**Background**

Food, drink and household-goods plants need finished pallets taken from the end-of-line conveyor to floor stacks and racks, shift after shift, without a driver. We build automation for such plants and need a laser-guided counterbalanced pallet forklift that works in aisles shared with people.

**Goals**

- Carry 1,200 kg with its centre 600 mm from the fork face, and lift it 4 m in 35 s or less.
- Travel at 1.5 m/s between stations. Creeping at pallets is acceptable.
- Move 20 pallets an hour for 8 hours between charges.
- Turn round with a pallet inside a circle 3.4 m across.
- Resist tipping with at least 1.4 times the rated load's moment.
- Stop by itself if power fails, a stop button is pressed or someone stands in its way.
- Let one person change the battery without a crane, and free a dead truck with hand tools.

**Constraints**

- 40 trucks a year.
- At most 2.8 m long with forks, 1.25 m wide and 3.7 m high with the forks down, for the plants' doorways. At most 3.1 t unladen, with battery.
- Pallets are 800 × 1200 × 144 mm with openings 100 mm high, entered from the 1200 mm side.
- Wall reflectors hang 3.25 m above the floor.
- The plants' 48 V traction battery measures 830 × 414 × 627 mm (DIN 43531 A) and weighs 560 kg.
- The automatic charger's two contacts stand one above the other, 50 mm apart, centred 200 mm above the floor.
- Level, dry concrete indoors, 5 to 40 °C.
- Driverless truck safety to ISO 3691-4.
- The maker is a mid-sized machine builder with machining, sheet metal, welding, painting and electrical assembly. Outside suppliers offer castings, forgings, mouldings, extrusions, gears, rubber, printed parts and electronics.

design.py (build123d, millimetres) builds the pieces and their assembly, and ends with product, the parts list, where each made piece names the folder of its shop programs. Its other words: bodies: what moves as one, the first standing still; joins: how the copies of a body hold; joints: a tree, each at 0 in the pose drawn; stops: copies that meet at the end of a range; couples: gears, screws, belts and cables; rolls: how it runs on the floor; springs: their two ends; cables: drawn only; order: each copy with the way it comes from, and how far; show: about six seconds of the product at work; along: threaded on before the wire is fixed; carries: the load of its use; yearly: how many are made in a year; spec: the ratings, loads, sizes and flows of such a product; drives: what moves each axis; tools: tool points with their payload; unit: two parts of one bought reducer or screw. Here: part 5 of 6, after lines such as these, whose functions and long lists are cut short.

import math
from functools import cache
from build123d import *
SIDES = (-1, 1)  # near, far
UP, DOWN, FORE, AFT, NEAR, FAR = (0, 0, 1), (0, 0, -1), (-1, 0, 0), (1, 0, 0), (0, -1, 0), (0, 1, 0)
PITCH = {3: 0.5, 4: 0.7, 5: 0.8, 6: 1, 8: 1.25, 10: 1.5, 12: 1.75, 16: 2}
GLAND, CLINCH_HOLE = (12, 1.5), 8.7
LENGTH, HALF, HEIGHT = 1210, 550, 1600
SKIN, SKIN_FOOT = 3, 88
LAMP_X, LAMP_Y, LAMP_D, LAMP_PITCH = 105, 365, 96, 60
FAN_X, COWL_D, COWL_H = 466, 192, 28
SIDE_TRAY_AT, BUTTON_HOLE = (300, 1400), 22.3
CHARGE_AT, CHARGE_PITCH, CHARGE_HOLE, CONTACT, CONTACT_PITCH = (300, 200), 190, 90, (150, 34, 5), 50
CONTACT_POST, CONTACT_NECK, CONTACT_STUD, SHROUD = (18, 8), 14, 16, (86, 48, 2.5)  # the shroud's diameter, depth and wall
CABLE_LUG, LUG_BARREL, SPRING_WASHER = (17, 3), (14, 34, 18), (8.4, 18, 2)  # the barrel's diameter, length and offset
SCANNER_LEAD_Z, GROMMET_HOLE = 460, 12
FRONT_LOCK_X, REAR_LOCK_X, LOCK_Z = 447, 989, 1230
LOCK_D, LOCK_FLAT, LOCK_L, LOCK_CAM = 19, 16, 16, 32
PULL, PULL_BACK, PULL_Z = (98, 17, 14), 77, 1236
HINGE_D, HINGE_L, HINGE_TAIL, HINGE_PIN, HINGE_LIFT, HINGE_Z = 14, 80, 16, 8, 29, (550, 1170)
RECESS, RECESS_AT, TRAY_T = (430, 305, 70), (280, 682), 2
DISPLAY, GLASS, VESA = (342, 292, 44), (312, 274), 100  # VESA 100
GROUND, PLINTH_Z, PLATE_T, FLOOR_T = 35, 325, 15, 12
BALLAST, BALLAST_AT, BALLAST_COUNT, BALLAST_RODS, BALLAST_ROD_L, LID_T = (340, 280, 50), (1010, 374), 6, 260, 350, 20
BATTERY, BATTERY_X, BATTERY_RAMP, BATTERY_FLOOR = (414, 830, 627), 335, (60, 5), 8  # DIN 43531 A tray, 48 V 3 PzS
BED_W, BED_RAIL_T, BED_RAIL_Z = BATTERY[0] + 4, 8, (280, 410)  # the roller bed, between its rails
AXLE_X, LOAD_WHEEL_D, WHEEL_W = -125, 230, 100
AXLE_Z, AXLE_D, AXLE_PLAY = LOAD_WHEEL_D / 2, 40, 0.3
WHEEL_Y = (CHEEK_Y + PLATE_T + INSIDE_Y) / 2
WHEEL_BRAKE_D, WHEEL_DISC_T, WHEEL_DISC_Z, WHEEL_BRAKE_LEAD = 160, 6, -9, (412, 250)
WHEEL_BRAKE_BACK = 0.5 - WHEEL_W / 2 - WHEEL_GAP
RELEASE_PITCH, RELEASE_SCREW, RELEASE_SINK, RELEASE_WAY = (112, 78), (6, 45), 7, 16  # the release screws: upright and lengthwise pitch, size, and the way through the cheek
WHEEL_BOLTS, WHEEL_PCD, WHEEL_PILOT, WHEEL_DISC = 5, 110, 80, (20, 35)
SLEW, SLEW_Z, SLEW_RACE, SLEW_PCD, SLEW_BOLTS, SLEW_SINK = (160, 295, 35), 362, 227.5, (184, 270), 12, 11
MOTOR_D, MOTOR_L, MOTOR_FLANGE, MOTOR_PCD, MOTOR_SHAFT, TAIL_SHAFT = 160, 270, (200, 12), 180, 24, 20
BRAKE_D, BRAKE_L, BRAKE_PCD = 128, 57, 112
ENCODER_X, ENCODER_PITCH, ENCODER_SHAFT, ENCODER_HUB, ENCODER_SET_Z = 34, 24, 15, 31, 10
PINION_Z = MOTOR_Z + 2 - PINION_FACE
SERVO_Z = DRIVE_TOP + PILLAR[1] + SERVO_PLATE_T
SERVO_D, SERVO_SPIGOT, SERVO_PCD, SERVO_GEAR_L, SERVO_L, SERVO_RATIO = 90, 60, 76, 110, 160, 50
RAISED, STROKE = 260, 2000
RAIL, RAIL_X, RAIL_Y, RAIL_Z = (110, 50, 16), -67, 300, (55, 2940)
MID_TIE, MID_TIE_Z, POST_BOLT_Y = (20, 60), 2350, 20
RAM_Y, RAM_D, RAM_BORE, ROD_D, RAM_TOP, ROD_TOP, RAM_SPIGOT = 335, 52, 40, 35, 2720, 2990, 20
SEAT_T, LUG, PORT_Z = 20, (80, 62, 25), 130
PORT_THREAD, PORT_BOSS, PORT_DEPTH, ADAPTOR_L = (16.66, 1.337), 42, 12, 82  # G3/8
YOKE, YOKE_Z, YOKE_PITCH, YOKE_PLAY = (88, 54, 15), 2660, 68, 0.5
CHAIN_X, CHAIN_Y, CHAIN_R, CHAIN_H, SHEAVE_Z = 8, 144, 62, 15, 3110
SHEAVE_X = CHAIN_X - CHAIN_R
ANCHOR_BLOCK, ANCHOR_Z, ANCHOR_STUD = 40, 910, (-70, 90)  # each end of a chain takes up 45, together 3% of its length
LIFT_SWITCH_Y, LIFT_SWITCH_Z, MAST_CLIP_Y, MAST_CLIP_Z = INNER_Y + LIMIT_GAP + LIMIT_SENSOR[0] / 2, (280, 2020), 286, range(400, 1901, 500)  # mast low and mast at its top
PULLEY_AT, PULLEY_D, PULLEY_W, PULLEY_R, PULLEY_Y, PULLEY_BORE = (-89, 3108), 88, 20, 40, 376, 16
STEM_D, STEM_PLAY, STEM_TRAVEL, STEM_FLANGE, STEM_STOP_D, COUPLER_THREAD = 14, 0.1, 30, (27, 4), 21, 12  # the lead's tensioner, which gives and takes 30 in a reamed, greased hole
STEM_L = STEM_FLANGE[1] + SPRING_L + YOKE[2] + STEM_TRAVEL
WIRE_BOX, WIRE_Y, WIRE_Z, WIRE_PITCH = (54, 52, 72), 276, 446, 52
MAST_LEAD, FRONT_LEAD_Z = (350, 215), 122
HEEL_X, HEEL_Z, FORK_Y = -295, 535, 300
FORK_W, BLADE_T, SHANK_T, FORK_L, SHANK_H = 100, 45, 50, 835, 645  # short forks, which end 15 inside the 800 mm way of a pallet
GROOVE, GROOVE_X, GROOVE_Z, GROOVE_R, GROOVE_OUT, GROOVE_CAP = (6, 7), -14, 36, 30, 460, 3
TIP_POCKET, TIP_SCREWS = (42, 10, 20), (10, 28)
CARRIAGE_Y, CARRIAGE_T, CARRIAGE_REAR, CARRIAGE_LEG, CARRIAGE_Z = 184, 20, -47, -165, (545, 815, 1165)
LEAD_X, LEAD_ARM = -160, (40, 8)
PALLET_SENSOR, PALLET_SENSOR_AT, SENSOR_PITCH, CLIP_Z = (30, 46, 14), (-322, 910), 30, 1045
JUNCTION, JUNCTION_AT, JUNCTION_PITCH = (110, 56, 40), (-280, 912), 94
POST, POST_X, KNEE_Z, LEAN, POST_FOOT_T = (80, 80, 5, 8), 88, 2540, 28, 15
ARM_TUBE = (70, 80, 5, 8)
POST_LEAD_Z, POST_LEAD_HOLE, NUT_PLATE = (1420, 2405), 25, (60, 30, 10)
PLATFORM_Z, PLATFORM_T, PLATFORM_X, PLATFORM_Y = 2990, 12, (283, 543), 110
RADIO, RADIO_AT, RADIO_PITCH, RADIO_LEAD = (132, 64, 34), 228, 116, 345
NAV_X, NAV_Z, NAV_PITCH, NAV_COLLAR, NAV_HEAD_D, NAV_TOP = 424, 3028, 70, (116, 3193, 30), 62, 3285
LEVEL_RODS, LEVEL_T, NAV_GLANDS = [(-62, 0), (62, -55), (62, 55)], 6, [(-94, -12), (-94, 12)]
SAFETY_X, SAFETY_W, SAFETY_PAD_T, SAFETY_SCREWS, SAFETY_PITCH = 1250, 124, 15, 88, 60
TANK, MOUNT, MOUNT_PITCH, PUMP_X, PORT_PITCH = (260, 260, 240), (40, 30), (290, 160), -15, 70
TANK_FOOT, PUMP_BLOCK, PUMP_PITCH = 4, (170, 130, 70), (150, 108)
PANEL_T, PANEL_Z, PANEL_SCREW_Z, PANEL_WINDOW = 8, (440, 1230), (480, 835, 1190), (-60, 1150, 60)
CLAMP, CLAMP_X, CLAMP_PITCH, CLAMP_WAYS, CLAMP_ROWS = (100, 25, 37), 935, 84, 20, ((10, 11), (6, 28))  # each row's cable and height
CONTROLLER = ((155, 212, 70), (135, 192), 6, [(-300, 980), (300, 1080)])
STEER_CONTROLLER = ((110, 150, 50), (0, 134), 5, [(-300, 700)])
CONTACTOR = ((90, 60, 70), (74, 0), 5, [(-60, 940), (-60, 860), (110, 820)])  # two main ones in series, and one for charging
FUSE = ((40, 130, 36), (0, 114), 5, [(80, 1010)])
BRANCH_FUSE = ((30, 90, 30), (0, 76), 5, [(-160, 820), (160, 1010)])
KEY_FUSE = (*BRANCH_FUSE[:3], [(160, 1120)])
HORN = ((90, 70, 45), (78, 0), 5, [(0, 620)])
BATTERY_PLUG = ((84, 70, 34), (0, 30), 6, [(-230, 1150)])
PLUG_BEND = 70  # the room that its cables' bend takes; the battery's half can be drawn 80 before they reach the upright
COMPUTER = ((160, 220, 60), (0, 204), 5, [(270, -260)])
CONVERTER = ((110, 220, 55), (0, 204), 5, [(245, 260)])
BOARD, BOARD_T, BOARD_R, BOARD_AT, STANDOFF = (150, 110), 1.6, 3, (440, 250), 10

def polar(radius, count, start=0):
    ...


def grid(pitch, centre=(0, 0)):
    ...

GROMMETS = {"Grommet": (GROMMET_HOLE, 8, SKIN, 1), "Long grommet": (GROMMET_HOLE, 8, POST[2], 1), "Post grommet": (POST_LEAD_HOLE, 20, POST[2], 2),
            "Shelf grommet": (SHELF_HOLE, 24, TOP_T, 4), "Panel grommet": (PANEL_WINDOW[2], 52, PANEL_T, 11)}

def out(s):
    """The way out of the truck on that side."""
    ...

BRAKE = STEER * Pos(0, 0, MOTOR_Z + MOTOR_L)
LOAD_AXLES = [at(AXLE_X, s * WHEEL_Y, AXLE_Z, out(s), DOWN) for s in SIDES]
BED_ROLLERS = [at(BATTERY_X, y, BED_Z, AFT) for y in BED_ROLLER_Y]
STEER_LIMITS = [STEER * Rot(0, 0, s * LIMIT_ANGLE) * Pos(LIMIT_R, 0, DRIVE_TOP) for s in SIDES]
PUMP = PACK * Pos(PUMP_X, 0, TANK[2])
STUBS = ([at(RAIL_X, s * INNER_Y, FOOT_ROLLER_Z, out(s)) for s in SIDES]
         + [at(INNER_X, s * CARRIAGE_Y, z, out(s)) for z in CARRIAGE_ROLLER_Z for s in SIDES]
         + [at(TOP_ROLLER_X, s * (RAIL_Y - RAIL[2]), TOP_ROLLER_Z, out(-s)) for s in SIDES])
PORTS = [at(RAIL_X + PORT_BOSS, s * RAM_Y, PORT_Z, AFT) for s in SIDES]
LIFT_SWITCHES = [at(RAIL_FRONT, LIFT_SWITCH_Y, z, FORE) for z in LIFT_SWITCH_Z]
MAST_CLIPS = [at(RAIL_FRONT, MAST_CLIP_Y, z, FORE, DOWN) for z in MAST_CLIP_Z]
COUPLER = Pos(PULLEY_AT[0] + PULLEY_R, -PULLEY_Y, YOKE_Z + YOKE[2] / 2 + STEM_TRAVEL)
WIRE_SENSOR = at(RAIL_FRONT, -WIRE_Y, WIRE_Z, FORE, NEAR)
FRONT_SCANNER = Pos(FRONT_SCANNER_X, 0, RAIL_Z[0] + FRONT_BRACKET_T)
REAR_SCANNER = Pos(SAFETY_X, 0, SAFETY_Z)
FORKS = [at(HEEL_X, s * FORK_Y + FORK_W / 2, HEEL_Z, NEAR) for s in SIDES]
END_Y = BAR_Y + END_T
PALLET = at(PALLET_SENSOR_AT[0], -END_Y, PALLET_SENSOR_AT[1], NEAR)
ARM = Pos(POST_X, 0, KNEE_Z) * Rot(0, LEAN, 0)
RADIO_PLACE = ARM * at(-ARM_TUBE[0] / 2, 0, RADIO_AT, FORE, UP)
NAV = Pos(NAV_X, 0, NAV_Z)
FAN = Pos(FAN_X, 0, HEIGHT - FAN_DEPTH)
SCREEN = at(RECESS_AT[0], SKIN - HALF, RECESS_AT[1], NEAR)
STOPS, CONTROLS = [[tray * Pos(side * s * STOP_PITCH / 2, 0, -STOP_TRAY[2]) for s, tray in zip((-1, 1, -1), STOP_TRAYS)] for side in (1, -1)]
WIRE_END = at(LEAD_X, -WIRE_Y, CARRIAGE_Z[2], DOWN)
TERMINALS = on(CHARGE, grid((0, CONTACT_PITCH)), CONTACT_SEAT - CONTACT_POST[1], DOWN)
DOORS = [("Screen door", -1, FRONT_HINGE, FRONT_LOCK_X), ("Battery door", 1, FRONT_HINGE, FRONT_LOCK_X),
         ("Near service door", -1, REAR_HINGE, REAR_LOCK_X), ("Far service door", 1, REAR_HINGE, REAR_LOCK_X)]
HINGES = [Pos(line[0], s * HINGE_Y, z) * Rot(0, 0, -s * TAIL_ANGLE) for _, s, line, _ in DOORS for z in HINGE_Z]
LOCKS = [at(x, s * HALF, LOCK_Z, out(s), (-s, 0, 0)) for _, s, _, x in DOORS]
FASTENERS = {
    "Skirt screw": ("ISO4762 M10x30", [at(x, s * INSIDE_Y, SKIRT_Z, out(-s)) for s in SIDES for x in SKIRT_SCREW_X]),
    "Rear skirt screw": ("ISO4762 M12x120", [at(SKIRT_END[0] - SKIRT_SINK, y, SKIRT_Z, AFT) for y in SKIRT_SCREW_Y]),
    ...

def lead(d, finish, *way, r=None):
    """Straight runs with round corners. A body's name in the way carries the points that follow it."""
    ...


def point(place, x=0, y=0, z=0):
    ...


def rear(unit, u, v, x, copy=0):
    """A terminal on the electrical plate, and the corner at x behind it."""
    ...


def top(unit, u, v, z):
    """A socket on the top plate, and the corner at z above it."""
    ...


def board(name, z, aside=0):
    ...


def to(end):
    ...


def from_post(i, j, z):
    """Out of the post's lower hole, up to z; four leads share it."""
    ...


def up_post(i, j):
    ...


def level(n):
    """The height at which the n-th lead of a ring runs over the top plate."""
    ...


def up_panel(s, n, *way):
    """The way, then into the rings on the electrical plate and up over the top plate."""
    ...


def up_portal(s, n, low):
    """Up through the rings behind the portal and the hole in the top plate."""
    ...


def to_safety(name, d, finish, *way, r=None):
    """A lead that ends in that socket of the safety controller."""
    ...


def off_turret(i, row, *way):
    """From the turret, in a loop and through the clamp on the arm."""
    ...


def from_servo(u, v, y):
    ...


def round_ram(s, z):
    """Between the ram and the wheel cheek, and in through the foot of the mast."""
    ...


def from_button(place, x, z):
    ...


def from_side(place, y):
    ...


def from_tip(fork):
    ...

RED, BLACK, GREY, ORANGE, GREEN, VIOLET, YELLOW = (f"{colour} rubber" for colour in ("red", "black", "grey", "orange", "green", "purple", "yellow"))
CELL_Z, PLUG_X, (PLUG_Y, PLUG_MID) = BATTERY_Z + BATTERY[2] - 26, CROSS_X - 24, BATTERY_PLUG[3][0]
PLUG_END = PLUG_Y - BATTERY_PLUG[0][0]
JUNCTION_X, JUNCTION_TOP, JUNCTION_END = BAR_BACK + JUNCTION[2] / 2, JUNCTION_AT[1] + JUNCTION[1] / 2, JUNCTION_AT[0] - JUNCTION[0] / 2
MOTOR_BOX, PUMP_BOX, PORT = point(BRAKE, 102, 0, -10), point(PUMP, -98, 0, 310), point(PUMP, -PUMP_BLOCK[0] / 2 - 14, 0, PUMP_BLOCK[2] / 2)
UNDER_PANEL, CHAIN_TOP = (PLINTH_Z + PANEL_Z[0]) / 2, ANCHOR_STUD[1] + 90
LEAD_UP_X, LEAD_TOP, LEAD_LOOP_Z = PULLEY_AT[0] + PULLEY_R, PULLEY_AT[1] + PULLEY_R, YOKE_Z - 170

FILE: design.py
power_cables = [
    *[lead(12, colour, (x, -359, CELL_Z), (x, -359, z), (x + 80, PLUG_END - PLUG_BEND, z), (PLUG_X, PLUG_END - PLUG_BEND, z), (PLUG_X, PLUG_END, z))
      for colour, x, z in ((RED, BATTERY_X - 135, PLUG_MID + 15), (BLACK, BATTERY_X + 95, PLUG_MID - 15))],
    lead(12, RED, (PLUG_X, PLUG_Y + BATTERY_PLUG[0][0], PLUG_MID + 15), (PLUG_X, PANEL_WINDOW[0], PLUG_MID + 15), (780, PANEL_WINDOW[0], PLUG_MID + 15), *to(rear(FUSE, 0, 35, 780))),
    lead(12, BLACK, (PLUG_X, PLUG_Y + BATTERY_PLUG[0][0], PLUG_MID - 15), (PLUG_X, PANEL_WINDOW[0], PLUG_MID - 15), (800, PANEL_WINDOW[0], PLUG_MID - 15),
         (800, -300, PLUG_MID - 15), *to(rear(CONTROLLER, -40, 60, 800))),
    lead(12, RED, *rear(FUSE, 0, -35, 810), *to(rear(CONTACTOR, 18, 12, 810))),
    lead(12, RED, *rear(CONTACTOR, -18, 12, 800), *to(rear(CONTACTOR, -18, 12, 800, 1))),
    lead(12, RED, *rear(CONTACTOR, 18, 12, 830, 1), *to(rear(CONTROLLER, 40, 60, 830))),
    lead(12, RED, *rear(CONTACTOR, 18, 12, 845, 1), *to(rear(CONTROLLER, -40, 60, 845, 1))),
    lead(12, BLACK, *rear(CONTROLLER, -40, 60, 865), (865, -340, 1215), (865, 260, 1215), *to(rear(CONTROLLER, 40, 60, 865, 1))),
    lead(5, RED, *rear(CONTACTOR, 18, 12, 775, 1), *to(rear(BRANCH_FUSE, 0, 20, 775))),
    lead(5, RED, *rear(BRANCH_FUSE, 0, -20, 785), *to(rear(STEER_CONTROLLER, -26, 40, 785))),
    lead(5, BLACK, *rear(CONTROLLER, -40, 60, 775), (775, -400, 1000), (775, -400, 780), *to(rear(STEER_CONTROLLER, -34, 40, 775))),
    *[lead(10, ORANGE, *off_turret(i, 0, (MOTOR_BOX[0], 25 * i, MOTOR_BOX[2]), (MOTOR_BOX[0], 25 * i, 900)), *to(rear(CONTROLLER, 30 * i, 0, CLAMP_X - CLAMP_WAYS * i)), r=70) for i in (-1, 0, 1)],
    *[lead(10, ORANGE, (PUMP_BOX[0], PUMP_BOX[1] + 25 * i, PUMP_BOX[2]), (PUMP_BOX[0], PUMP_BOX[1] + 25 * i, PUMP_BOX[2] + 60), *to(rear(CONTROLLER, 30 * i, 0, PUMP_BOX[0], 1))) for i in (-1, 0, 1)],
    lead(8, ORANGE, *from_servo(8, 104, -300), rear(STEER_CONTROLLER, 0, 0, 0)[0]),
    *[lead(12, colour, point(TERMINALS[u > 0], LUG_BARREL[2], 0, LUG_BARREL[1]), (CHARGE_AT[0] + LUG_BARREL[2], y, CHARGE_AT[1] - u),
           (605, y, CHARGE_AT[1] - u), (605, y, UNDER_PANEL), (715, y, UNDER_PANEL), (715, y, 640), *end)
      for colour, u, y, end in ((RED, -CONTACT_PITCH / 2, 250, [(810, 160, 720), *to(rear(CONTACTOR, 18, 12, 810, 2))]),
                                (BLACK, CONTACT_PITCH / 2, 280, [(715, 390, 800), (825, 400, 1000), *to(rear(CONTROLLER, 40, 60, 825, 1))]))],
    lead(12, RED, *rear(CONTACTOR, -18, 12, 810, 2), *to(rear(FUSE, 0, -35, 810))),
    lead(5, RED, *rear(FUSE, 0, -35, 745), *to(rear(BRANCH_FUSE, 0, -20, 745, 1))),
    lead(5, RED, *up_panel(1, 5, *rear(BRANCH_FUSE, 0, 20, 772, 1)), *to(top(CONVERTER, 4, 70, level(5)))),
    lead(5, BLACK, *up_panel(1, 9, *rear(CONTROLLER, 40, 60, 775, 1)), *to(top(CONVERTER, -4, 70, level(9)))),
    lead(4, RED, *rear(BRANCH_FUSE, 0, -20, 730, 1), (730, 190, 1045), *to(rear(KEY_FUSE, 0, -20, 730))),
]

key_and_can_cables = [
    lead(5, RED, *up_panel(1, 8, *rear(KEY_FUSE, 0, 20, 790), (790, 200, 1110)), (600, 410, level(8)), *to(from_side(CONTROLS[2], 410))),
    lead(5, RED, *up_panel(1, 6, *rear(CONTROLLER, -36, -32, 810, 1)), (600, 425, level(6)), *to(from_side(CONTROLS[2], 425))),
    lead(4, RED, *rear(CONTROLLER, -44, -32, 880, 1), *to(rear(CONTROLLER, -36, -32, 880))),
    lead(4, RED, *rear(CONTROLLER, -44, -32, 810), *to(rear(STEER_CONTROLLER, -30, 0, 810))),
    lead(5, BLACK, *from_side(CONTROLS[2], 395), *to(top(CONVERTER, 30, 0, SIDE_TRAY_AT[1]))),
    lead(6, VIOLET, *up_panel(-1, 5, *rear(CONTROLLER, -44, -60, 790)), (450, -400, level(5)), *to(top(COMPUTER, 50, -66, level(5)))),
    lead(6, VIOLET, *rear(CONTROLLER, -36, -60, 800), *to(rear(STEER_CONTROLLER, 26, 40, 800))),
    lead(6, VIOLET, *rear(STEER_CONTROLLER, 34, 40, 760), (760, -200, 760), (790, 180, 760), *to(rear(CONTROLLER, -44, -60, 790, 1))),
]

safety_cables = [
    to_safety("supply", 6, RED, *board("safety", 1412)),
    to_safety("power", 7, RED, *top(CONVERTER, -4, -70, 1420)),
    to_safety("computer", 6, GREEN, *top(COMPUTER, 50, -22, 1414)),
    to_safety("stop 1", 5, YELLOW, *from_button(STOPS[0], 1080, 1380), (800, -300, 1515)),
    to_safety("stop 2", 5, YELLOW, *from_button(STOPS[1], 1080, 1380), (800, 100, 1522)),
    to_safety("stop 3", 5, YELLOW, *from_side(STOPS[2], 400), (STOPS[2].position.X, 400, 1500)),
    to_safety("reset", 5, BLACK, *from_button(CONTROLS[0], 1080, 1380), (800, -260, 1522)),
    to_safety("rear scanner", 6, YELLOW, point(REAR_SCANNER, -20, 0, 196), (SAFETY_X - 18, 0, SCANNER_LEAD_Z), (1175, 0, SCANNER_LEAD_Z),
              *up_panel(-1, 0, (1175, -330, SCANNER_LEAD_Z), (800, -330, SCANNER_LEAD_Z + 20)), r=21),
    to_safety("front scanner", 6, YELLOW, point(FRONT_SCANNER, 50, 0, 25), point(FRONT_SCANNER, 75, 0, 25), (-70, 0, FRONT_LEAD_Z), (80, 0, FRONT_LEAD_Z), (80, -400, 260), *up_portal(-1, 0, 380)),
    to_safety("traction off", 5, YELLOW, *up_panel(-1, 7, *rear(CONTROLLER, 40, -32, 785), (785, -300, 975))),
    to_safety("steering off", 5, YELLOW, *up_panel(-1, 2, *rear(STEER_CONTROLLER, 30, 0, 765), (765, -300, 670))),
    to_safety("pump off", 5, YELLOW, *up_panel(1, 7, *rear(CONTROLLER, 40, -32, 790, 1))),
    *[to_safety(f"contactor {n}", 5, GREY, *up_panel(-1, 8 - 2 * n, *rear(CONTACTOR, 0, -18, 820, n - 1))) for n in (1, 2)],
    to_safety("charging", 5, GREY, *up_panel(1, 4, *rear(CONTACTOR, 0, -18, 780, 2))),
    to_safety("brake", 6, GREY, *up_panel(-1, 8, *off_turret(1, 1, point(BRAKE, 0, BRAKE_D / 2, 40), point(BRAKE, 0, 95, 40), point(BRAKE, 0, 95, 200)))),
    to_safety("speed", 6, GREEN, *up_panel(-1, 9, *off_turret(0, 1, point(BRAKE, ENCODER_X + 8, 4, BRAKE_L + 14), point(BRAKE, ENCODER_X + 8, 4, 200)))),
    to_safety("angle", 6, GREEN, *up_panel(-1, 3, *from_servo(-8, 104, -200), (830, -260, 730))),
    *[to_safety(name, 4, BLACK, *up_panel(s, 1, point(sensor, 21, 0, 5), point(sensor, 42, 0, 5), (960, s * 205, 460), (790, s * 205, 460), (790, s * 260, 520)))
      for name, s, sensor in zip(("near limit", "far limit"), SIDES, STEER_LIMITS)],
    *[to_safety(name, 5, GREY, *[point(axle, x, 0, -WHEEL_W / 2 - 8) for x in (-WHEEL_BRAKE_D / 2, AXLE_Z - WHEEL_BRAKE_LEAD[1])], (-60, s * (WHEEL_Y - WHEEL_W / 2 - 8), WHEEL_BRAKE_LEAD[1]),
                *[(x, s * WHEEL_BRAKE_LEAD[0], WHEEL_BRAKE_LEAD[1]) for x in (-25, 50)], *up_portal(s, 2, 340))
      for name, s, axle in zip(("near wheel brake", "far wheel brake"), SIDES, LOAD_AXLES)],
    to_safety("height", 5, BLACK, point(WIRE_SENSOR, 14, -WIRE_BOX[2] / 2, 27), point(WIRE_SENSOR, 14, -110, 27), *round_ram(-1, MAST_LEAD[1]), *up_portal(-1, 1, 360)),
    to_safety("mast low", 4, BLACK, *[point(LIFT_SWITCHES[0], 15, v, 7) for v in (8, LIFT_SWITCH_Z[0] - MAST_LEAD[1] + 2.5)], *round_ram(1, MAST_LEAD[1] - 2.5), *up_portal(1, 0, 380)),
    to_safety("mast top", 4, BLACK, *[point(LIFT_SWITCHES[1], 15, v, 7) for v in (8, 30)], point(MAST_CLIPS[-1], -40, -8, 7), point(MAST_CLIPS[0], MAST_CLIP_Z[0] - MAST_LEAD[1] - 2.5, -8, 7),
              *round_ram(1, MAST_LEAD[1] + 2.5), *up_portal(1, 1, 360)),
    to_safety("pressure", 5, BLACK, *up_panel(1, 0, point(PUMP, 20, -110, 35), point(PUMP, 20, -140, 35), point(PUMP, -200, -140, 110))),
    to_safety("holding valve", 5, GREY, *up_panel(1, 2, point(PUMP, 20, 110, 54), point(PUMP, 20, 110, 130), point(PUMP, -140, 110, 130))),
]

control_cables = [
    lead(7, RED, *top(CONVERTER, 4, -70, 1385), *to(board("supply", 1385))),
    lead(6, RED, *board("computer", 1400), *to(top(COMPUTER, 50, 66, 1400))),
    lead(5, GREY, *board("link", 1408), (355, -150, 1408), *to(top(COMPUTER, 50, 22, 1408))),
    *[lead(5, BLACK, *board("lamps", 1540 - 5 * s, 2.6 * s), (LAMP_X, s * LAMP_Y, 1540 - 5 * s), (LAMP_X, s * LAMP_Y, HEIGHT)) for s in SIDES],
    lead(3, BLACK, *board("fan", 1400), (FAN_X - 120, 150, 1400), (FAN_X - 120, 22, 1530), (FAN_X, 22, 1530), point(FAN, 0, 22)),
    lead(5, GREY, *up_panel(1, 3, *rear(HORN, 0, 20, 765), (765, 0, 760)), *to(board("horn", level(3)))),
    lead(5, GREY, point(PUMP, 125, -28, 54), point(PUMP, 125, -28, 400), *to(rear(CONTROLLER, 40, -60, 960, 1))),
    lead(6, GREEN, *off_turret(-1, 1, point(BRAKE, ENCODER_X + 8, -4, BRAKE_L + 14), point(BRAKE, ENCODER_X + 8, -4, 200)), (980, -330, 1040), *to(rear(CONTROLLER, 40, -60, 980))),
    lead(6, GREEN, *from_servo(-8, 88, -200), *to(rear(STEER_CONTROLLER, 30, -40, 800))),
    lead(5, GREY, *from_servo(8, 88, -260), *to(rear(STEER_CONTROLLER, -30, -40, 820))),
    lead(6, BLACK, *from_button(CONTROLS[1], 1060, 1380), (800, 0, 1535), (600, -200, 1535), *to(top(COMPUTER, 0, -22, 1535))),
    lead(7, BLACK, "Screen door", point(SCREEN, -VESA, VESA, -RECESS[2]), point(SCREEN, -VESA, VESA, -RECESS[2] - 32), (170, -445, 900), (90, -515, 930), (45, -515, 900), "frame",
         (45, -515, 720), *up_portal(-1, 4, 720), *to(top(COMPUTER, -50, -66, level(8)))),
    *[lead(6, colour, point(NAV, x, -53, 36), point(NAV, x, -80 - i, 36), point(NAV, -70, -78 - i, 24 + 12 * i), point(NAV, gland[0], -50, 28 + 8 * i), point(NAV, *gland, 28 + 8 * i),
           point(NAV, *gland, -70), *up_post(i, 1), *from_post(i, 1, z), *end, r=20)
      for colour, x, i, gland, z, end in ((GREEN, -18, -1, NAV_GLANDS[0], 1440, to(top(COMPUTER, 0, 66, 1440))), (RED, 14, 1, NAV_GLANDS[1], 1455, to(board("scanner", 1455))))],
    lead(5, BLACK, point(RADIO_PLACE, RADIO[0] / 2, 0, 18), point(ARM, -ARM_TUBE[0] / 2 - 18, 0, RADIO_LEAD), point(ARM, -15, 0, RADIO_LEAD), *up_post(1, -1), *from_post(1, -1, 1400),
         *to(top(COMPUTER, -50, 66, 1400)), r=17),
    lead(7, BLACK, *top(COMPUTER, -50, 22, 1425), *to(from_post(-1, -1, 1425)), (POST_X - 5, -POST_BOLT_Y, POST_LEAD_Z[1]), (20, -POST_BOLT_Y, POST_LEAD_Z[1]), (20, -70, POST_LEAD_Z[1] + 35),
         (28, -240, POST_LEAD_Z[1]), (0, -RAIL_Y, POST_LEAD_Z[1] + 40), (0, -RAIL_Y, YOKE_Z + 20), (58, -RAIL_Y, YOKE_Z + 20), (58, -RAIL_Y - 20, LEAD_LOOP_Z),
         "tensioner", (LEAD_UP_X, -PULLEY_Y, LEAD_LOOP_Z), point(COUPLER, 0, 0, -COUPLER_THREAD), r=40),
    lead(5, GREY, "tensioner", point(COUPLER, 0, 0, 40), "inner mast", (LEAD_UP_X, -PULLEY_Y, LEAD_TOP), (LEAD_UP_X - 2 * PULLEY_R, -PULLEY_Y, LEAD_TOP), "carriage", (LEAD_X, -PULLEY_Y, CARRIAGE_Z[2] + 40),
         (LEAD_X, -PULLEY_Y, JUNCTION_AT[1] + 12), (JUNCTION_X, -PULLEY_Y, JUNCTION_AT[1] + 12), (JUNCTION_X, JUNCTION_END, JUNCTION_AT[1] + 12), r=PULLEY_R),
    lead(6, BLACK, "carriage", point(PALLET, 0, PALLET_SENSOR[1] / 2, 7), (PALLET_SENSOR_AT[0] + 6, -END_Y - 7, CLIP_Z - 8), (JUNCTION_X, -END_Y - 7, CLIP_Z - 8),
         (JUNCTION_X, -END_Y - 7, JUNCTION_AT[1] - 12), (JUNCTION_X, JUNCTION_END, JUNCTION_AT[1] - 12), r=30),
    lead(4, BLACK, "carriage", *from_tip(FORKS[0]), (*from_tip(FORKS[0])[-1][:2], JUNCTION_TOP), r=GROOVE_R),
    lead(4, BLACK, "carriage", *from_tip(FORKS[1]), (JUNCTION_X, JUNCTION_AT[0] + 44, HEEL_Z + GROOVE_OUT), (JUNCTION_X, JUNCTION_AT[0] + 44, JUNCTION_TOP), r=GROOVE_R),
]

lift_lines = [
    *[lead(CHAIN_H, "blackened steel", (CHAIN_X, s * CHAIN_Y, MID_TIE_Z + CHAIN_TOP), "inner mast", *[(SHEAVE_X - i * CHAIN_R, s * CHAIN_Y, SHEAVE_Z + CHAIN_R) for i in SIDES],
           "carriage", (SHEAVE_X - CHAIN_R, s * CHAIN_Y, ANCHOR_Z + CHAIN_TOP), r=CHAIN_R) for s in SIDES],
    *[lead(17, BLACK, (PORT[0], y, PORT[2]), (752, y, PORT[2]), (752, y, UNDER_PANEL), (610, y, UNDER_PANEL), (610, y, PORT_Z), (x, s * RAM_Y, PORT_Z),
           point(PORTS[s > 0], 0, 0, ADAPTOR_L)) for s, y, x in ((-1, PORT[1] - PORT_PITCH / 2, 610), (1, PORT[1] + PORT_PITCH / 2, 250))],
    lead(1, "steel", (LEAD_X, -WIRE_Y, WIRE_Z + WIRE_BOX[2] / 2 + 8), "carriage", point(WIRE_END, 0, 0, 16)),
]


# ---------------------------------------------------------------- The product

def copies(name, *numbers):
    """Those copies of a piece; without numbers, all of a fastener's."""
    return [f"{name}-{n}" for n in numbers or range(1, len(FASTENERS[name][1]) + 1)]


def one(*names):
    return [f"{name}-1" for name in names]


def both(*names):
    return [copy for name in names for copy in copies(name, 1, 2)]


def made(material, finish, *names):
    return {name: {"folder": name.lower().replace(" ", "_"), "material": material, "finish": finish} for name in names}


def sold(name, parts, threads=None):
    """A bought unit: the finish, material and grams of each of its parts, and their threads."""
    return {part: {"bought": name, "finish": finish, "material": material, "grams": grams, **({"threads": threads[part]} if part in (threads or ()) else {})}
            for part, (finish, material, grams) in parts.items()}


def thread(m, spots, z0, z1, male=False, pitch=None):
    return [{"male": male, "d": m, "pitch": pitch or PITCH[m], "from": [round(x, 3), round(y, 3), z0], "to": [round(x, 3), round(y, 3), z1]} for x, y in spots]


def joined(how, piece, *others):
    return [[other, piece, how] for other in others]


def hinge(name, carrier, place, **more):
    return {"name": name, "type": "hinge", "on": carrier, "moves": name, "at": [round(v, 2) for v in place.position], "axis": way_of(place), **more}


def way_of(place):
    return [round(v, 4) + 0.0 for v in Plane(place).z_dir]


def put(names, way=None, travel=150):
    """way: a direction, or a list of straight moves from the piece's place outward."""
    step = {"put": [names] if isinstance(names, str) else names}
    if way and isinstance(way[0], tuple):
        return [{**step, "path": [list(move) for move in way]}]
    return [{**step, "from": list(way), "travel": travel} if way else step]


def sideways(name, travel=150, inward=False):
    """The near and the far copy, each from its own side."""
    return [step for n, s in enumerate(SIDES, 1) for step in put(f"{name}-{n}", out(-s if inward else s), travel)]

def screw(name, *numbers):
    """Fasteners go in along their own axes."""
    standard, places = FASTENERS[name]
    ways = {}
    for n in numbers or range(1, len(places) + 1):
        ways.setdefault(tuple(way_of(places[n - 1])), []).append(f"{name}-{n}")
    length = float((standard + "x40").split("x")[1])
    return [step for way, names in ways.items() for step in put(names, way, length + 10)]


def group(name, way, travel, *steps):
    """Built aside, then put as one."""
    return [{"group": name, "steps": [step for part in steps for step in part]}, *put("@" + name, way, travel)]


def roller_parts(n):
    return [f"Roller inner-{n}", f"Roller tyre-{n}"] if n <= 6 else [f"Top roller inner-{n - 6}", f"Top roller tyre-{n - 6}"]


def on_stub(*numbers):
    return [copy for n in numbers for copy in (f"Roller stub-{n}", f"Pad shim-{n}", f"Thrust pad-{n}", f"Circlip-{n}", roller_parts(n)[0])]


def fit_rollers(*numbers):
    return [step for n in numbers for part in (f"Roller stub-{n}", roller_parts(n), f"Circlip-{n}", f"Pad shim-{n}", f"Thrust pad-{n}") for step in put(part, way_of(STUBS[n - 1]), 70)]


def fit_anchor(n):
    return group(f"anchor {n}", UP, 110, put(f"Chain anchor-{n}"), screw("Anchor lock nut", n)) + screw("Anchor nut", n) + screw("Anchor jam nut", n)


def fit_load_wheel(n, s):
    rings = lambda i: [f"Wheel bearing inner-{i}", f"Wheel bearing outer-{i}"]
    return group(f"load wheel {n}", DOWN, 240, put([f"Load wheel-{n}", f"Load tread-{n}"]), put(rings(2 * n - 1), out(-s), 40), put(f"Hub spacer-{n}", out(s), 110), put(rings(2 * n), out(s), 40),
                 put(f"Load axle-{n}", out(s), 170), put([f"Wheel brake body-{n}", f"Wheel brake disc-{n}", *copies("Release screw", 2 * n - 1, 2 * n)], out(-s), 110),
                 put(f"Wheel spacer-{n}", out(s), 40))


def fit_sheave(n, s):
    """The pin draws out toward the middle of the mast, with the head in place."""
    rings = lambda i: [f"Sheave bearing inner-{i}", f"Sheave bearing outer-{i}"]
    return (group(f"sheave {n}", FORE, 200, put(f"Chain sheave-{n}"), put(rings(2 * n - 1), out(s), 50), put(rings(2 * n), out(s), 50), put(f"Sheave spacer-{2 * n - 1}", out(-s), 20),
                  put(f"Sheave spacer-{2 * n}", out(s), 20)) + put(f"Sheave pin-{n}", out(-s), 90) + put(f"Circlip-{8 + n}", out(s), 8))


def fit_door(n):
    """The door is hung open."""
    name, s = DOORS[n - 1][:2]
    screen = put("Screen tray-1", FAR, 100) if n == 1 else []
    display = put(one("Display", "Display glass"), NEAR, 100) + screw("Display screw") if n == 1 else []
    steps = [*put(f"{name}-1"), *put(copies("Hinge socket half", 2 * n - 1, 2 * n), out(s), 30), *screen, *display, *put(f"Lock barrel-{n}", out(s), 40), *put(f"Lock nut-{n}", out(-s), 40)]
    swing = {"at": list(HINGES[2 * n - 1].position), "axis": [0, 0, s], "angle": 90}
    unlock = {"at": list(LOCKS[n - 1].position), "axis": list(FAR), "angle": 90}
    return [{"group": name, "steps": steps}, {"put": ["@" + name], "turn": swing, "path": [[0, 0, HINGE_LIFT + 3], [0, 300 * s, 0]]},
            {"put": [f"Lock cam-{n}"], "turn": unlock, "path": [[0, -24 * s, 0], [-PULL_BACK - 13, 0, PULL_Z - LOCK_Z], [0, 80 * s, 0]]}, *put(f"Door pull-{n}", out(s), 30)]


def door_parts(n):
    screen = one("Screen tray", "Display", "Display glass") + copies("Display screw") if n == 1 else []
    return [f"{DOORS[n - 1][0]}-1", *copies("Hinge socket half", 2 * n - 1, 2 * n), f"Door pull-{n}", f"Lock barrel-{n}", f"Lock nut-{n}", *screen]


MILD, STRUCTURAL, SHEET = "mild steel S235", "structural steel S355", "steel DC01"
BODY_PAINT, MAST_PAINT, FRAME_PAINT, ZINC = "#b0adab paint", "#919391 paint", "#55585c paint", "zinc steel"
STEEL, IRON, ALLOY, DARK = ("steel", "steel"), ("#3f5f86 paint", "cast iron"), ("aluminium", "aluminium"), ("black plastic", "PA6")
CASED = ("#26282b paint", "aluminium")

pieces = {
    **made(STRUCTURAL, FRAME_PAINT, "Floor plate", "Portal", "Side plate", "Wheel cheek", "Cross plate", "Rear plate", "Bay wall", "Upright", "Top rib", "Drive plate"),
    **made(MILD, FRAME_PAINT, "Shell boss", "Top plate", "Battery rail", "Battery stop", "Ballast plate", "Ballast lid", "Servo plate"),
    **made(MILD, "#c6c5c2 paint", "Skirt rail", "Rear skirt", "Scanner pad"),
    **made(MILD, ZINC, "Loop arm", "Wheel spacer", "Hub spacer", "Servo pillar", "Sheave spacer", "Pulley post", "Scanner bracket", "Levelling plate"),
    **made("aluminium 5052-H32", "aluminium", "Electrical plate"),
    **made("steel C45", "blackened steel", "Load axle", "Chain sheave", "Sheave pin"),
    **made("alloy steel 42CrMo4", "blackened steel", "Ring gear"),
    **made("case-hardening steel 16MnCr5", "steel", "Steering pinion"),
    **made(SHEET, BODY_PAINT, "Near side panel", "Far side panel", "Front panel", "Deck", "Deck hatch", "Rear panel", "Wheel cover", "Near nose cover", "Far nose cover", "Stop tray", "Door stop", "Hood tab",
           "Screen door", "Battery door", "Near service door", "Far service door", "Screen tray"),
    **made(STRUCTURAL, MAST_PAINT, "Near outer rail", "Far outer rail", "Foot tie", "Body tie", "Middle tie", "Tie leg", "Post guide", "Top tie", "Ram seat", "Ram saddle", "Ram yoke",
           "Near inner rail", "Far inner rail", "Track bar", "Inner tie", "Rail cap", "Head plate", "Head rib", "Hanger", "Ram lug", "Sheave lug", "Chain keeper", "Anchor block",
           "Lower bar", "Upper bar", "Bar tie", "Carriage cheek", "Lead arm", "Near end plate", "Far end plate"),
    **made(STRUCTURAL, "steel", "Roller stub"),
    **made(MILD, MAST_PAINT, "Post foot", "Post", "Post nut plate", "Scanner arm", "Gusset", "Gusset strip", "Platform", "Lead keeper"),
    **made("brass C360", "brass", "Lead stem"),
    **made("stainless steel 304", "steel", "Lead spring"),
    **made("acetal (POM)", "white plastic", "Thrust pad", "Lead pulley"),
    **made("ABS", "#17181c plastic", "Hood", "Hood rim"),
    **made("PA12", "#cdd3da paint", "Scanner cover"),
    **made("PA12", "#222326 paint", "Fan cowl"),
    **made("FR4", "green plastic", "Interface board"),
    **{name: {"bought": standard, **({"finish": "blackened steel"} if name == "Shell screw" else {})} for name, (standard, _) in FASTENERS.items()},
    **sold("forged fork arm 100 x 45 x 785, ISO 2330, 800 kg at 600, with welded hooks, tip sensor pocket and closed lead channel", {"Fork": (BODY_PAINT, "steel", 51300)},
           {"Fork": thread(3, [(x - FORK_L, GROOVE_Z) for x in TIP_SCREWS], TIP_POCKET[2], TIP_POCKET[2] + 6)}),
    **sold("shoulder screw 12 x 20, M10, ISO 7379, 12.9", {"Fork lock screw": ("blackened steel", "steel", 41)}, {"Fork lock screw": thread(10, [(0, 0)], -3, -16, male=True)}),
    **sold("load wheel 230 x 100, polyurethane on iron, 2200 kg, dished for a brake", {"Load wheel": (*IRON, 9100), "Load tread": ("#8a4a22 plastic", "polyurethane", 1700)}),
    **sold("spring-applied load wheel brake, one disc, 80 N m, 24 V 30 W, with two release screws",
           {"Wheel brake body": (ZINC, "steel", 5900), "Wheel brake disc": (*STEEL, 450), "Release screw": ("red paint", "steel", 12)},
           {"Wheel brake body": thread(RELEASE_SCREW[0], grid(RELEASE_PITCH), WHEEL_BRAKE_BACK + RELEASE_SINK + RELEASE_SCREW[1] - RELEASE_SCREW[0], WHEEL_DISC_Z - 0.3),
            "Release screw": thread(RELEASE_SCREW[0], [(0, 0)], 0, -RELEASE_SCREW[1], male=True)}),
    **sold("ball-bearing conveyor roller 50 x 410, 3 kN, 15 mm axle tapped M8", {"Battery roller axle": (*STEEL, 580), "Battery roller": (ZINC, "steel", 1400)},
           {"Battery roller axle": [hole for s in SIDES for hole in thread(8, [(0, 0)], s * BED_W / 2, s * (BED_W / 2 - 16))]}),
    **sold("drive wheel 300 x 100, polyurethane on iron, 2500 kg", {"Drive wheel": (*IRON, 13000), "Drive tread": ("#8a4a22 plastic", "polyurethane", 2300)}),
    **sold("sealed ball bearing 6208-2RS C3", {"Wheel bearing inner": (*STEEL, 150), "Wheel bearing outer": (*STEEL, 220)}),
    **sold("sealed ball bearing 6206-2RS C3", {"Sheave bearing inner": (*STEEL, 80), "Sheave bearing outer": (*STEEL, 120)}),
    **sold("mast roller bearing 30 x 77 x 23, sealed", {"Roller inner": (*STEEL, 140), "Roller tyre": (*STEEL, 540)}),
    **sold("mast roller bearing 30 x 62.5 x 23, sealed", {"Top roller inner": (*STEEL, 140), "Top roller tyre": (*STEEL, 260)}),
    **sold("laminated peel shim 12.3 x 26 x 2, steel leaves of 0.1", {"Pad shim": (*STEEL, 6)}),
    **sold("external circlip DIN 471 30 x 1.5", {"Circlip": ("blackened steel", "spring steel", 3)}),
    **sold("sealed crossed roller slewing bearing 160 x 295 x 35", {"Slewing inner": (*STEEL, 5200), "Slewing outer": (*STEEL, 6200)}),
    **sold("helical and bevel wheel gearbox 30:1, 600 N m, 1200 N m in an emergency stop, oil bath, taper roller bearings, lip seals",
           {"Gearbox case": (*IRON, 24000), "Gearbox input": (*STEEL, 900), "Gearbox layshaft": (*STEEL, 3300), "Gearbox output": (*STEEL, 5800)},
           {"Gearbox case": thread(10, polar(SLEW_PCD[0] / 2, SLEW_BOLTS), SLEW_Z, SLEW_Z - 19), "Gearbox output": thread(12, polar(WHEEL_PCD / 2, WHEEL_BOLTS), WHEEL_DISC[1], WHEEL_W / 2 + 6)}),
    **sold("AC traction motor 48 V 3 kW, 2900 rpm", {"Traction stator": (*CASED, 15500), "Traction rotor": (*STEEL, 6500)},
           {"Traction stator": thread(6, polar(BRAKE_PCD / 2, 3, 60), MOTOR_L, MOTOR_L - 16)}),
    **sold("spring-applied brake 24 N m, 24 V 30 W, with hand release", {"Brake body": (ZINC, "steel", 3800), "Brake disc": (*STEEL, 400)},
           {"Brake body": thread(4, grid((0, ENCODER_PITCH), (ENCODER_X, 0)), BRAKE_L, BRAKE_L - 10)}),
    **sold("magnetic ring safety encoder, two separate channels of 64 pulses, PL d, 24 V", {"Encoder ring": (*STEEL, 85), "Encoder reader": (*DARK, 40)},
           {"Encoder ring": [{"male": False, "d": 4, "pitch": PITCH[4], "from": [-ENCODER_HUB / 2, 0, ENCODER_SET_Z], "to": [-ENCODER_SHAFT / 2, 0, ENCODER_SET_Z]}]}),
    **sold("servo motor 48 V 500 W with two-channel absolute safety encoder, holding brake 24 V 10 W and planetary gearbox 50:1",
           {"Steering gearbox": (*ALLOY, 3200), "Steering output": (*STEEL, 1000), "Steering stator": (*CASED, 2600), "Steering rotor": (*STEEL, 700)},
           {"Steering gearbox": thread(6, polar(SERVO_PCD / 2, 4, 45), 0, 12), "Steering output": thread(6, [(0, 0)], PINION_Z + 1 - SERVO_Z, PINION_Z + 17 - SERVO_Z)}),
    **sold("parallel key DIN 6885 A 6 x 6 x 28", {"Pinion key": (*STEEL, 8)}),
    **sold("shaft end washer 6.4 x 28 x 3", {"Pinion washer": (ZINC, "steel", 14)}),
    **sold("large washer ISO 7093 M8", {"Pulley washer": (ZINC, "steel", 6)}),
    **sold("hardened thick washer DIN 6340 M10", {"Pillar washer": ("blackened steel", "steel", 17)}),
    **sold("inductive proximity sensor 24 V, flat, range 4 mm, 3.2 assured, with slotted holes", {"Limit sensor": ("orange plastic", "PBT", 25)}),
    **sold("single-acting hydraulic cylinder 40/35 x 2000, 210 bar, with burst valve, rod seal and wiper", {"Ram barrel": (MAST_PAINT, "steel", 18500), "Ram rod": ("chrome", "steel", 16200)},
           {"Ram barrel": [{"male": False, "d": PORT_THREAD[0], "pitch": PORT_THREAD[1], "from": [PORT_BOSS, 0, PORT_Z], "to": [PORT_BOSS - PORT_DEPTH - 2, 0, PORT_Z]}]}),
    **sold("long hydraulic stud adaptor G3/8 to G3/8 cone, 250 bar, with its face seal", {"Port adaptor": (ZINC, "steel", 210)},
           {"Port adaptor": thread(PORT_THREAD[0], [(0, 0)], 0, -PORT_DEPTH, male=True, pitch=PORT_THREAD[1])}),
    **sold("leaf chain BL544 with M16 anchor bolts", {"Chain anchor": ("blackened steel", "steel", 430)},
           {"Chain anchor": thread(16, [(0, 0)], ANCHOR_STUD[1], ANCHOR_STUD[0], male=True)}),
    **sold("hydraulic gear pump block 10 L/min for a tank lid, 210 bar, relief set to 165 bar, check valve, pressure-compensated proportional lowering valve 0 to 22 L/min, "
           "holding valve 24 V 20 W, two-channel pressure transducer", {"Pump block": (*ALLOY, 6500)}),
    **sold("AC pump motor 48 V 3 kW", {"Pump motor": (*CASED, 17000)}),
    **sold("oil tank 14 L with baffle, filter and breather", {"Oil tank": (FRAME_PAINT, "steel", 10500)},  # dry: its 12 L of oil add 10 kg
           {"Oil tank": thread(8, grid(PUMP_PITCH, (PUMP_X, 0)), TANK[2], TANK[2] - 12)}),
    **sold("oil-resistant rubber mount 40 x 30 M8, stud 16 mm and tapped hole", {"Rubber mount": ("black rubber", "rubber CR", 80)},
           {"Rubber mount": thread(8, [(0, 0)], 0, -16, male=True) + thread(8, [(0, 0)], MOUNT[1], MOUNT[1] - 9)}),
    **sold("lead-acid traction battery 48 V 375 Ah, DIN 43531 A, with a pulling eye", {"Battery tray": ("#6d7073 paint", "steel", 60000), "Battery cells": ("black plastic", "lead", 500000)}),
    **sold("AC motor controller 48 V 275 A, CAN, key input with precharge, two-channel safe torque off, proportional valve output", {"Motor controller": (*CASED, 1700)}),
    **sold("brushless motor controller 48 V 40 A, CAN, key input with precharge, two-channel safe torque off, brake output 24 V", {"Steering controller": (*CASED, 800)}),
    **sold("contactor 250 A with mirror contact, coil 24 V 10 W", {"Contactor": (*DARK, 600)}),
    **sold("fuse 200 A 80 V in its holder", {"Main fuse": (*DARK, 180)}),
    **sold("fuse 30 A 80 V in its holder", {"Branch fuse": (*DARK, 60)}),
    **sold("fuse 10 A 80 V in its holder", {"Key fuse": (*DARK, 60)}),
    **sold("screw-on cable guide ring 42 x 44", {"Cable ring": (*DARK, 15)}),
    **sold("horn 24 V 12 W", {"Horn": (*DARK, 250)}),
    **sold("battery connector 250 A, both halves", {"Battery plug": (*DARK, 700)}),
    **sold("navigation computer 24 V 30 W, Ethernet, CAN and RS-485", {"Computer": (*ALLOY, 1800)}),
    **sold("modular safety controller 24 V 12 W, PL e, with speed monitor and double-pole monitored outputs of 2 A, varistor clamped", {"Safety controller": ("#e8c612 plastic", "PC", 1900)}),
    **sold("isolated converter 48 V to 24 V 500 W, two short-circuit proof outputs, remote on", {"Converter": (*ALLOY, 1500)}),
    **sold("hexagon standoff M3 x 10, male and female", {"Standoff": ("brass", "brass", 2)},
           {"Standoff": thread(3, [(0, 0)], 0, -6, male=True) + thread(3, [(0, 0)], STANDOFF, STANDOFF - 6)}),
    **sold("anti-static strap, conductive rubber", {"Static strap": ("black rubber", "rubber", 35)}),
    **sold("charging plate 48 V 150 A, two moulded-in contacts with shouldered M8 studs, shrouded",
           {"Charge pad": ("black plastic", "PA6-GF30 V0", 400), "Charge contact": ("copper", "copper", 250)},
           {"Charge contact": thread(8, [(0, 0)], -CONTACT_POST[1], -CONTACT_POST[1] - CONTACT_STUD, male=True)}),
    **sold("tinned copper crimp lug 35 mm2, M8, 90 degrees, with shrink sleeve", {"Contact lug": ("steel", "copper", 30)}),
    **sold("conical spring washer DIN 6796 M8", {"Contact washer": (ZINC, "spring steel", 3)}),
    **sold("safety laser scanner 24 V 8 W, 190 degrees", {"Rear scanner optics": ("#1d1018 plastic", "PC", 700), "Rear scanner housing": ("#f0dc1e paint", "aluminium", 1600)},
           {"Rear scanner optics": thread(6, grid((0, SAFETY_PITCH)), 0, 12)}),
    **sold("compact safety laser scanner 24 V 4 W", {"Front scanner housing": ("#f0dc1e paint", "aluminium", 500), "Front scanner optics": ("#1d1018 plastic", "PC", 170)},
           {"Front scanner housing": thread(6, grid((0, SAFETY_PITCH)), 0, 12)}),
    **sold("navigation laser scanner 24 V 30 W, 360 degrees, 70 m", {"Navigation scanner": ("#17181c paint", "aluminium", 2100), "Navigation head": ("#3c4148 paint", "aluminium", 300)},
           {"Navigation scanner": thread(6, grid((NAV_PITCH, NAV_PITCH)), 0, 12)}),
    **sold("Wi-Fi client with aerial, power over Ethernet 5 W", {"Radio": (*DARK, 300), "Aerial": ("light grey plastic", "ABS", 15)}),
    **sold("draw-wire safety sensor 5 m, two channels, PL d, 24 V", {"Height sensor": ("#3a3436 paint", "aluminium", 450)}),
    **sold("wire rope end M4", {"Wire end": (*STEEL, 3)}, {"Wire end": thread(4, [(0, 0)], 0, -6, male=True)}),
    **sold("optical distance sensor 24 V, miniature", {"Tip sensor": (*DARK, 15)}),
    **sold("optical pallet sensor 24 V", {"Pallet sensor": ("#9a9a9e plastic", "PBT", 40)}),
    **sold("sensor junction box, M12 sockets", {"Junction box": ("#4b4f54 plastic", "PA6", 160)}),
    **sold("sensor lead coupler, eight poles, M10 mount, with a cable grip for 100 N", {"Lead coupler": ("black paint", "brass", 30)},
           {"Lead coupler": thread(10, [(0, 0)], 0, -COUPLER_THREAD, male=True)}),
    **sold("self-adhesive cable clip", {"Lead clip": ("white plastic", "PA6", 4)}),
    **sold("amber LED beacon lamp 24 V 5 W", {"Lamp base": (*DARK, 140), "Lamp lens": ("#c8641e plastic", "PC", 110)}, {"Lamp base": thread(5, grid((LAMP_PITCH, 0)), 0, 15)}),
    **sold("fan 120 x 38, 24 V 6 W", {"Fan frame": (*DARK, 200), "Fan rotor": (*DARK, 90)}),
    **sold("finger guard 120 mm", {"Fan guard": (ZINC, "steel", 40)}),
    **sold("touch display 24 V 25 W, VESA 100", {"Display": ("#b9bcc6 paint", "aluminium", 3900), "Display glass": ("#0b1c45 plastic", "glass", 530)},
           {"Display": thread(4, grid((VESA, VESA)), 0, 10)}),
    **sold("emergency stop button 22 mm, two break contacts", {"Stop body": ("#e8c612 plastic", "PA6", 40), "Stop head": ("red plastic", "PA6", 20)},
           {"Stop body": thread(22, [(0, 0)], 0, -13, male=True, pitch=1)}),
    **sold("push button 22 mm, one make contact", {"Reset button": ("blue plastic", "PA6", 35)}, {"Reset button": thread(22, [(0, 0)], 0, -13, male=True, pitch=1)}),
    **sold("key switch 22 mm, two make contacts", {"Key switch": (*DARK, 55)}, {"Key switch": thread(22, [(0, 0)], 0, -13, male=True, pitch=1)}),
    **sold("panel socket 22 mm, M12 eight poles", {"Pendant socket": (*DARK, 35)}, {"Pendant socket": thread(22, [(0, 0)], 0, -13, male=True, pitch=1)}),
    **sold("panel nut M22 x 1", {"Panel nut": (*DARK, 3)}, {"Panel nut": thread(22, [(0, 0)], 0, 6, pitch=1)}),
    **{name: {"bought": f"rubber grommet for a {hole} mm hole, {hole} x {bore}, {wall} mm panel", "finish": "black rubber", "material": "rubber", "grams": grams, "flexible": True}
       for name, (hole, bore, wall, grams) in GROMMETS.items()},
    **sold("brass cable gland M12 x 1.5, cable 3 to 6.5 mm", {"Cable gland": ("chrome", "brass", 15)}, {"Cable gland": thread(GLAND[0], [(0, 0)], 0, -6, male=True, pitch=GLAND[1])}),
    **sold("cable clamp for three 10 mm and three 6 mm cables", {"Cable clamp": (*DARK, 90)}),
    **sold("hole plug 16 mm, flat head 20, panel 0.8 to 3.2", {"Hole plug": ("#98959a plastic", "PA6", 1)}),
    **sold("weld-on lift-off hinge 14 x 80", {"Hinge pin half": (BODY_PAINT, "steel", 58), "Hinge socket half": (BODY_PAINT, "steel", 35)}),
    **sold("quarter-turn cam lock 19 x 16", {"Lock barrel": ("black paint", "zinc", 18), "Lock nut": (ZINC, "steel", 4), "Lock cam": ("black paint", "steel", 25)},
           {"Lock barrel": thread(LOCK_D, [(0, 0)], 0, -LOCK_L, male=True, pitch=1), "Lock nut": thread(LOCK_D, [(0, 0)], -SKIN, -SKIN - 3, pitch=1)}),
    **sold("snap-in flush pull 104 x 23", {"Door pull": ("black plastic", "ABS", 9)}),
    **sold("self-adhesive edge trim, EPDM", {"Edge trim": ("black rubber", "rubber EPDM", 90)}),
}

pieces["Floor plate"]["threads"] = thread(12, [(x, s * y) for s in SIDES for x, y in grid((BALLAST_RODS, 0), BALLAST_AT)], 0, FLOOR_T)
pieces["Lead stem"]["threads"] = thread(10, [(0, 0)], STEM_L, STEM_L - COUPLER_THREAD - 3)
pieces["Platform"]["threads"] = thread(6, LEVEL_RODS, 0, PLATFORM_T) + thread(GLAND[0], NAV_GLANDS, 0, PLATFORM_T, pitch=GLAND[1])

ROLLER_BODIES = ["inner mast"] * 2 + ["carriage"] * 4 + ["frame"] * 2
bodies = {
    "frame": one("Floor plate"),
    "turret": one("Slewing inner", "Ring gear", "Gearbox case", "Traction stator", "Brake body", "Encoder reader", "Striker screw")
    + [copy for name in ("Ring gear screw", "Motor screw", "Brake screw", "Encoder screw") for copy in copies(name)],
    "drive wheel": one("Gearbox output", "Drive wheel", "Drive tread") + copies("Wheel bolt"),
    "layshaft": one("Gearbox layshaft"),
    "traction rotor": one("Traction rotor", "Gearbox input", "Brake disc", "Encoder ring", "Encoder set screw"),
    "steering pinion": one("Steering output", "Steering pinion", "Pinion key", "Pinion washer", "Pinion screw"),
    "steering rotor": one("Steering rotor"),
    **{f"load wheel {n}": [f"Load wheel-{n}", f"Load tread-{n}", f"Wheel brake disc-{n}", *copies("Wheel bearing outer", 2 * n - 1, 2 * n)] for n in (1, 2)},
    **{f"battery roller {n}": [f"Battery roller-{n}"] for n in range(1, len(BED_ROLLERS) + 1)},
    "inner mast": one("Near inner rail", "Far inner rail", "Head plate", "Head rib", "Lead keeper", "Pulley post", "Pulley washer", "Pulley screw") + copies("Inner tie", 1, 2, 3)
    + both("Track bar", "Rail cap", "Hanger", "Ram lug", "Ram rod", "Sheave pin", "Chain keeper") + on_stub(1, 2) + copies("Circlip", 9, 10) + copies("Head screw") + copies("Ram set screw", 3, 4)
    + [copy for name in ("Sheave lug", "Sheave spacer", "Sheave bearing inner", "Pin set screw") for copy in copies(name, 1, 2, 3, 4)],
    "carriage": one("Lower bar", "Upper bar", "Lead arm", "Wire end", "Near end plate", "Far end plate", "Pallet sensor", "Lead clip", "Junction box")
    + both("Bar tie", "Carriage cheek", "Fork", "Fork lock screw", "Tip sensor")
    + ["Cable gland-3"] + on_stub(3, 4, 5, 6) + [copy for name in ("Anchor block", "Chain anchor", "Anchor nut", "Anchor lock nut", "Anchor jam nut") for copy in copies(name, 3, 4)]
    + [copy for name in ("End plate screw", "Tip sensor screw", "Pallet sensor screw", "Junction screw") for copy in copies(name)],
    **{f"roller {n}": roller_parts(n)[1:] for n in range(1, 9)},
    **{f"sheave {n}": [f"Chain sheave-{n}", *copies("Sheave bearing outer", 2 * n - 1, 2 * n)] for n in (1, 2)},
    "lead pulley": one("Lead pulley"),
    "tensioner": one("Lead stem", "Lead coupler"),
    "fan": one("Fan rotor"),
    "scanner head": one("Navigation head"),
    **{door[0]: door_parts(n) for n, door in enumerate(DOORS, 1)},
    **{f"lock {n}": [f"Lock cam-{n}"] for n in range(1, 5)},
    **{f"stop button {n}": [f"Stop head-{n}"] for n in (1, 2, 3)},
}

SIDE_PANELS, NOSE_COVERS, OUTER_RAILS, INNER_RAILS = (one(f"Near {name}", f"Far {name}") for name in ("side panel", "nose cover", "outer rail", "inner rail"))
MAST_CLIP_COPIES = copies("Lead clip", *range(2, len(MAST_CLIPS) + 2))
joins = [
    *joined("weld", "Floor plate-1", *one("Portal", "Cross plate", "Rear plate"), *both("Side plate", "Bay wall", "Upright")),
    *joined("weld", "Portal-1", "Top plate-1", *both("Side plate", "Wheel cheek", "Top rib")),
    *joined("weld", "Cross plate-1", *both("Side plate", "Bay wall", "Upright")),
    *joined("weld", "Rear plate-1", *both("Side plate", "Bay wall")),
    *joined("weld", "Top plate-1", *both("Upright", "Top rib")),
    *joined("press", "Portal-1", *copies("Mast dowel")),
    *joined("weld", "Front panel-1", "Deck-1", *NOSE_COVERS, *copies("Hinge pin half", 1, 2, 3, 4)),
    *joined("weld", "Rear panel-1", *both("Stop tray")),
    *joined("weld", "Middle tie-1", *both("Tie leg", "Post guide", "Anchor block")),
    *joined("weld", "Head plate-1", "Head rib-1", *both("Hanger", "Chain keeper"), *copies("Sheave lug", 1, 2, 3, 4)),
    *joined("weld", "Post-1", "Post foot-1", "Post nut plate-1", "Scanner arm-1"),
    ["Stop tray-3", "Far side panel-1", "weld"], *joined("press", "Far side panel-1", *both("Clinch nut")), *joined("press", "Deck-1", *copies("Clinch nut")[2:]),
    *joined("weld", "Scanner arm-1", "Platform-1", *both("Gusset")),
    *joined("weld", "Gusset strip-1", *both("Gusset")),
    *joined("weld", "Platform-1", *both("Gusset")),
    ["Screen tray-1", "Screen door-1", "weld"], ["Lead arm-1", "Carriage cheek-1", "weld"], ["Lead keeper-1", "Hanger-1", "weld"],
    ["Hood rim-1", "Hood-1", "glue"], ["Edge trim-1", "Deck-1", "glue"], ["Lead clip-1", "Near end plate-1", "glue"], *joined("glue", "Far outer rail-1", *MAST_CLIP_COPIES),
    *joined("snap", "Post-1", "Long grommet-1", "Post grommet-1"), ["Long grommet-2", "Scanner arm-1", "snap"], ["Grommet-1", "Rear panel-1", "snap"],
    *joined("snap", "Top plate-1", *both("Shelf grommet")), ["Panel grommet-1", "Electrical plate-1", "snap"],
]
for n in (1, 2):
    joins += [*joined("weld", f"Side plate-{n}", f"Upright-{n}", *both("Battery rail")), [f"Drive plate dowel-{n}", f"Bay wall-{n}", "press"],
              *joined("weld", f"Upright-{n}", f"Top rib-{n}", *copies("Shell boss", 2 * n - 1, 2 * n)),
              *joined("weld", SIDE_PANELS[n - 1], *one("Front panel", "Deck", "Rear panel"), NOSE_COVERS[n - 1], *copies("Door stop", n, n + 2),
                      *copies("Hood tab", 2 * n - 1, 2 * n), *copies("Hinge pin half", 2 * n + 3, 2 * n + 4)),
              *joined("snap", SIDE_PANELS[n - 1], *copies("Hole plug", 3 * n - 2, 3 * n - 1, 3 * n)),
              *joined("weld", OUTER_RAILS[n - 1], *one("Foot tie", "Body tie", "Top tie"), f"Tie leg-{n}", f"Ram seat-{n}", f"Ram saddle-{n}", f"Roller stub-{n + 6}"),
              *joined("weld", INNER_RAILS[n - 1], *copies("Inner tie", 1, 2, 3), f"Track bar-{n}", f"Rail cap-{n}", f"Roller stub-{n}"),
              *joined("weld", f"Carriage cheek-{n}", *one("Lower bar", "Upper bar"), f"Anchor block-{n + 2}", *copies("Roller stub", n + 2, n + 4)),
              *joined("weld", f"Bar tie-{n}", *one("Lower bar", "Upper bar")), [f"Ram seat-{n}", "Foot tie-1", "weld"], [f"Ram lug-{n}", f"Hanger-{n}", "weld"],
              *joined("press", f"Load wheel-{n}", *copies("Wheel bearing outer", 2 * n - 1, 2 * n)),
              *joined("press", f"Chain sheave-{n}", *copies("Sheave bearing outer", 2 * n - 1, 2 * n)), [f"Circlip-{n + 8}", f"Sheave pin-{n}", "snap"]]
for n in range(1, 9):
    joins += [[f"Thrust pad-{n}", f"Roller stub-{n}", "press"], [f"Circlip-{n}", f"Roller stub-{n}", "snap"]]
for n, (name, *_) in enumerate(DOORS, 1):
    joins += [*joined("weld", f"{name}-1", *copies("Hinge socket half", 2 * n - 1, 2 * n)), [f"Door pull-{n}", f"{name}-1", "snap"]]

LIFT_RANGE = [-RAISED, STROKE - RAISED]
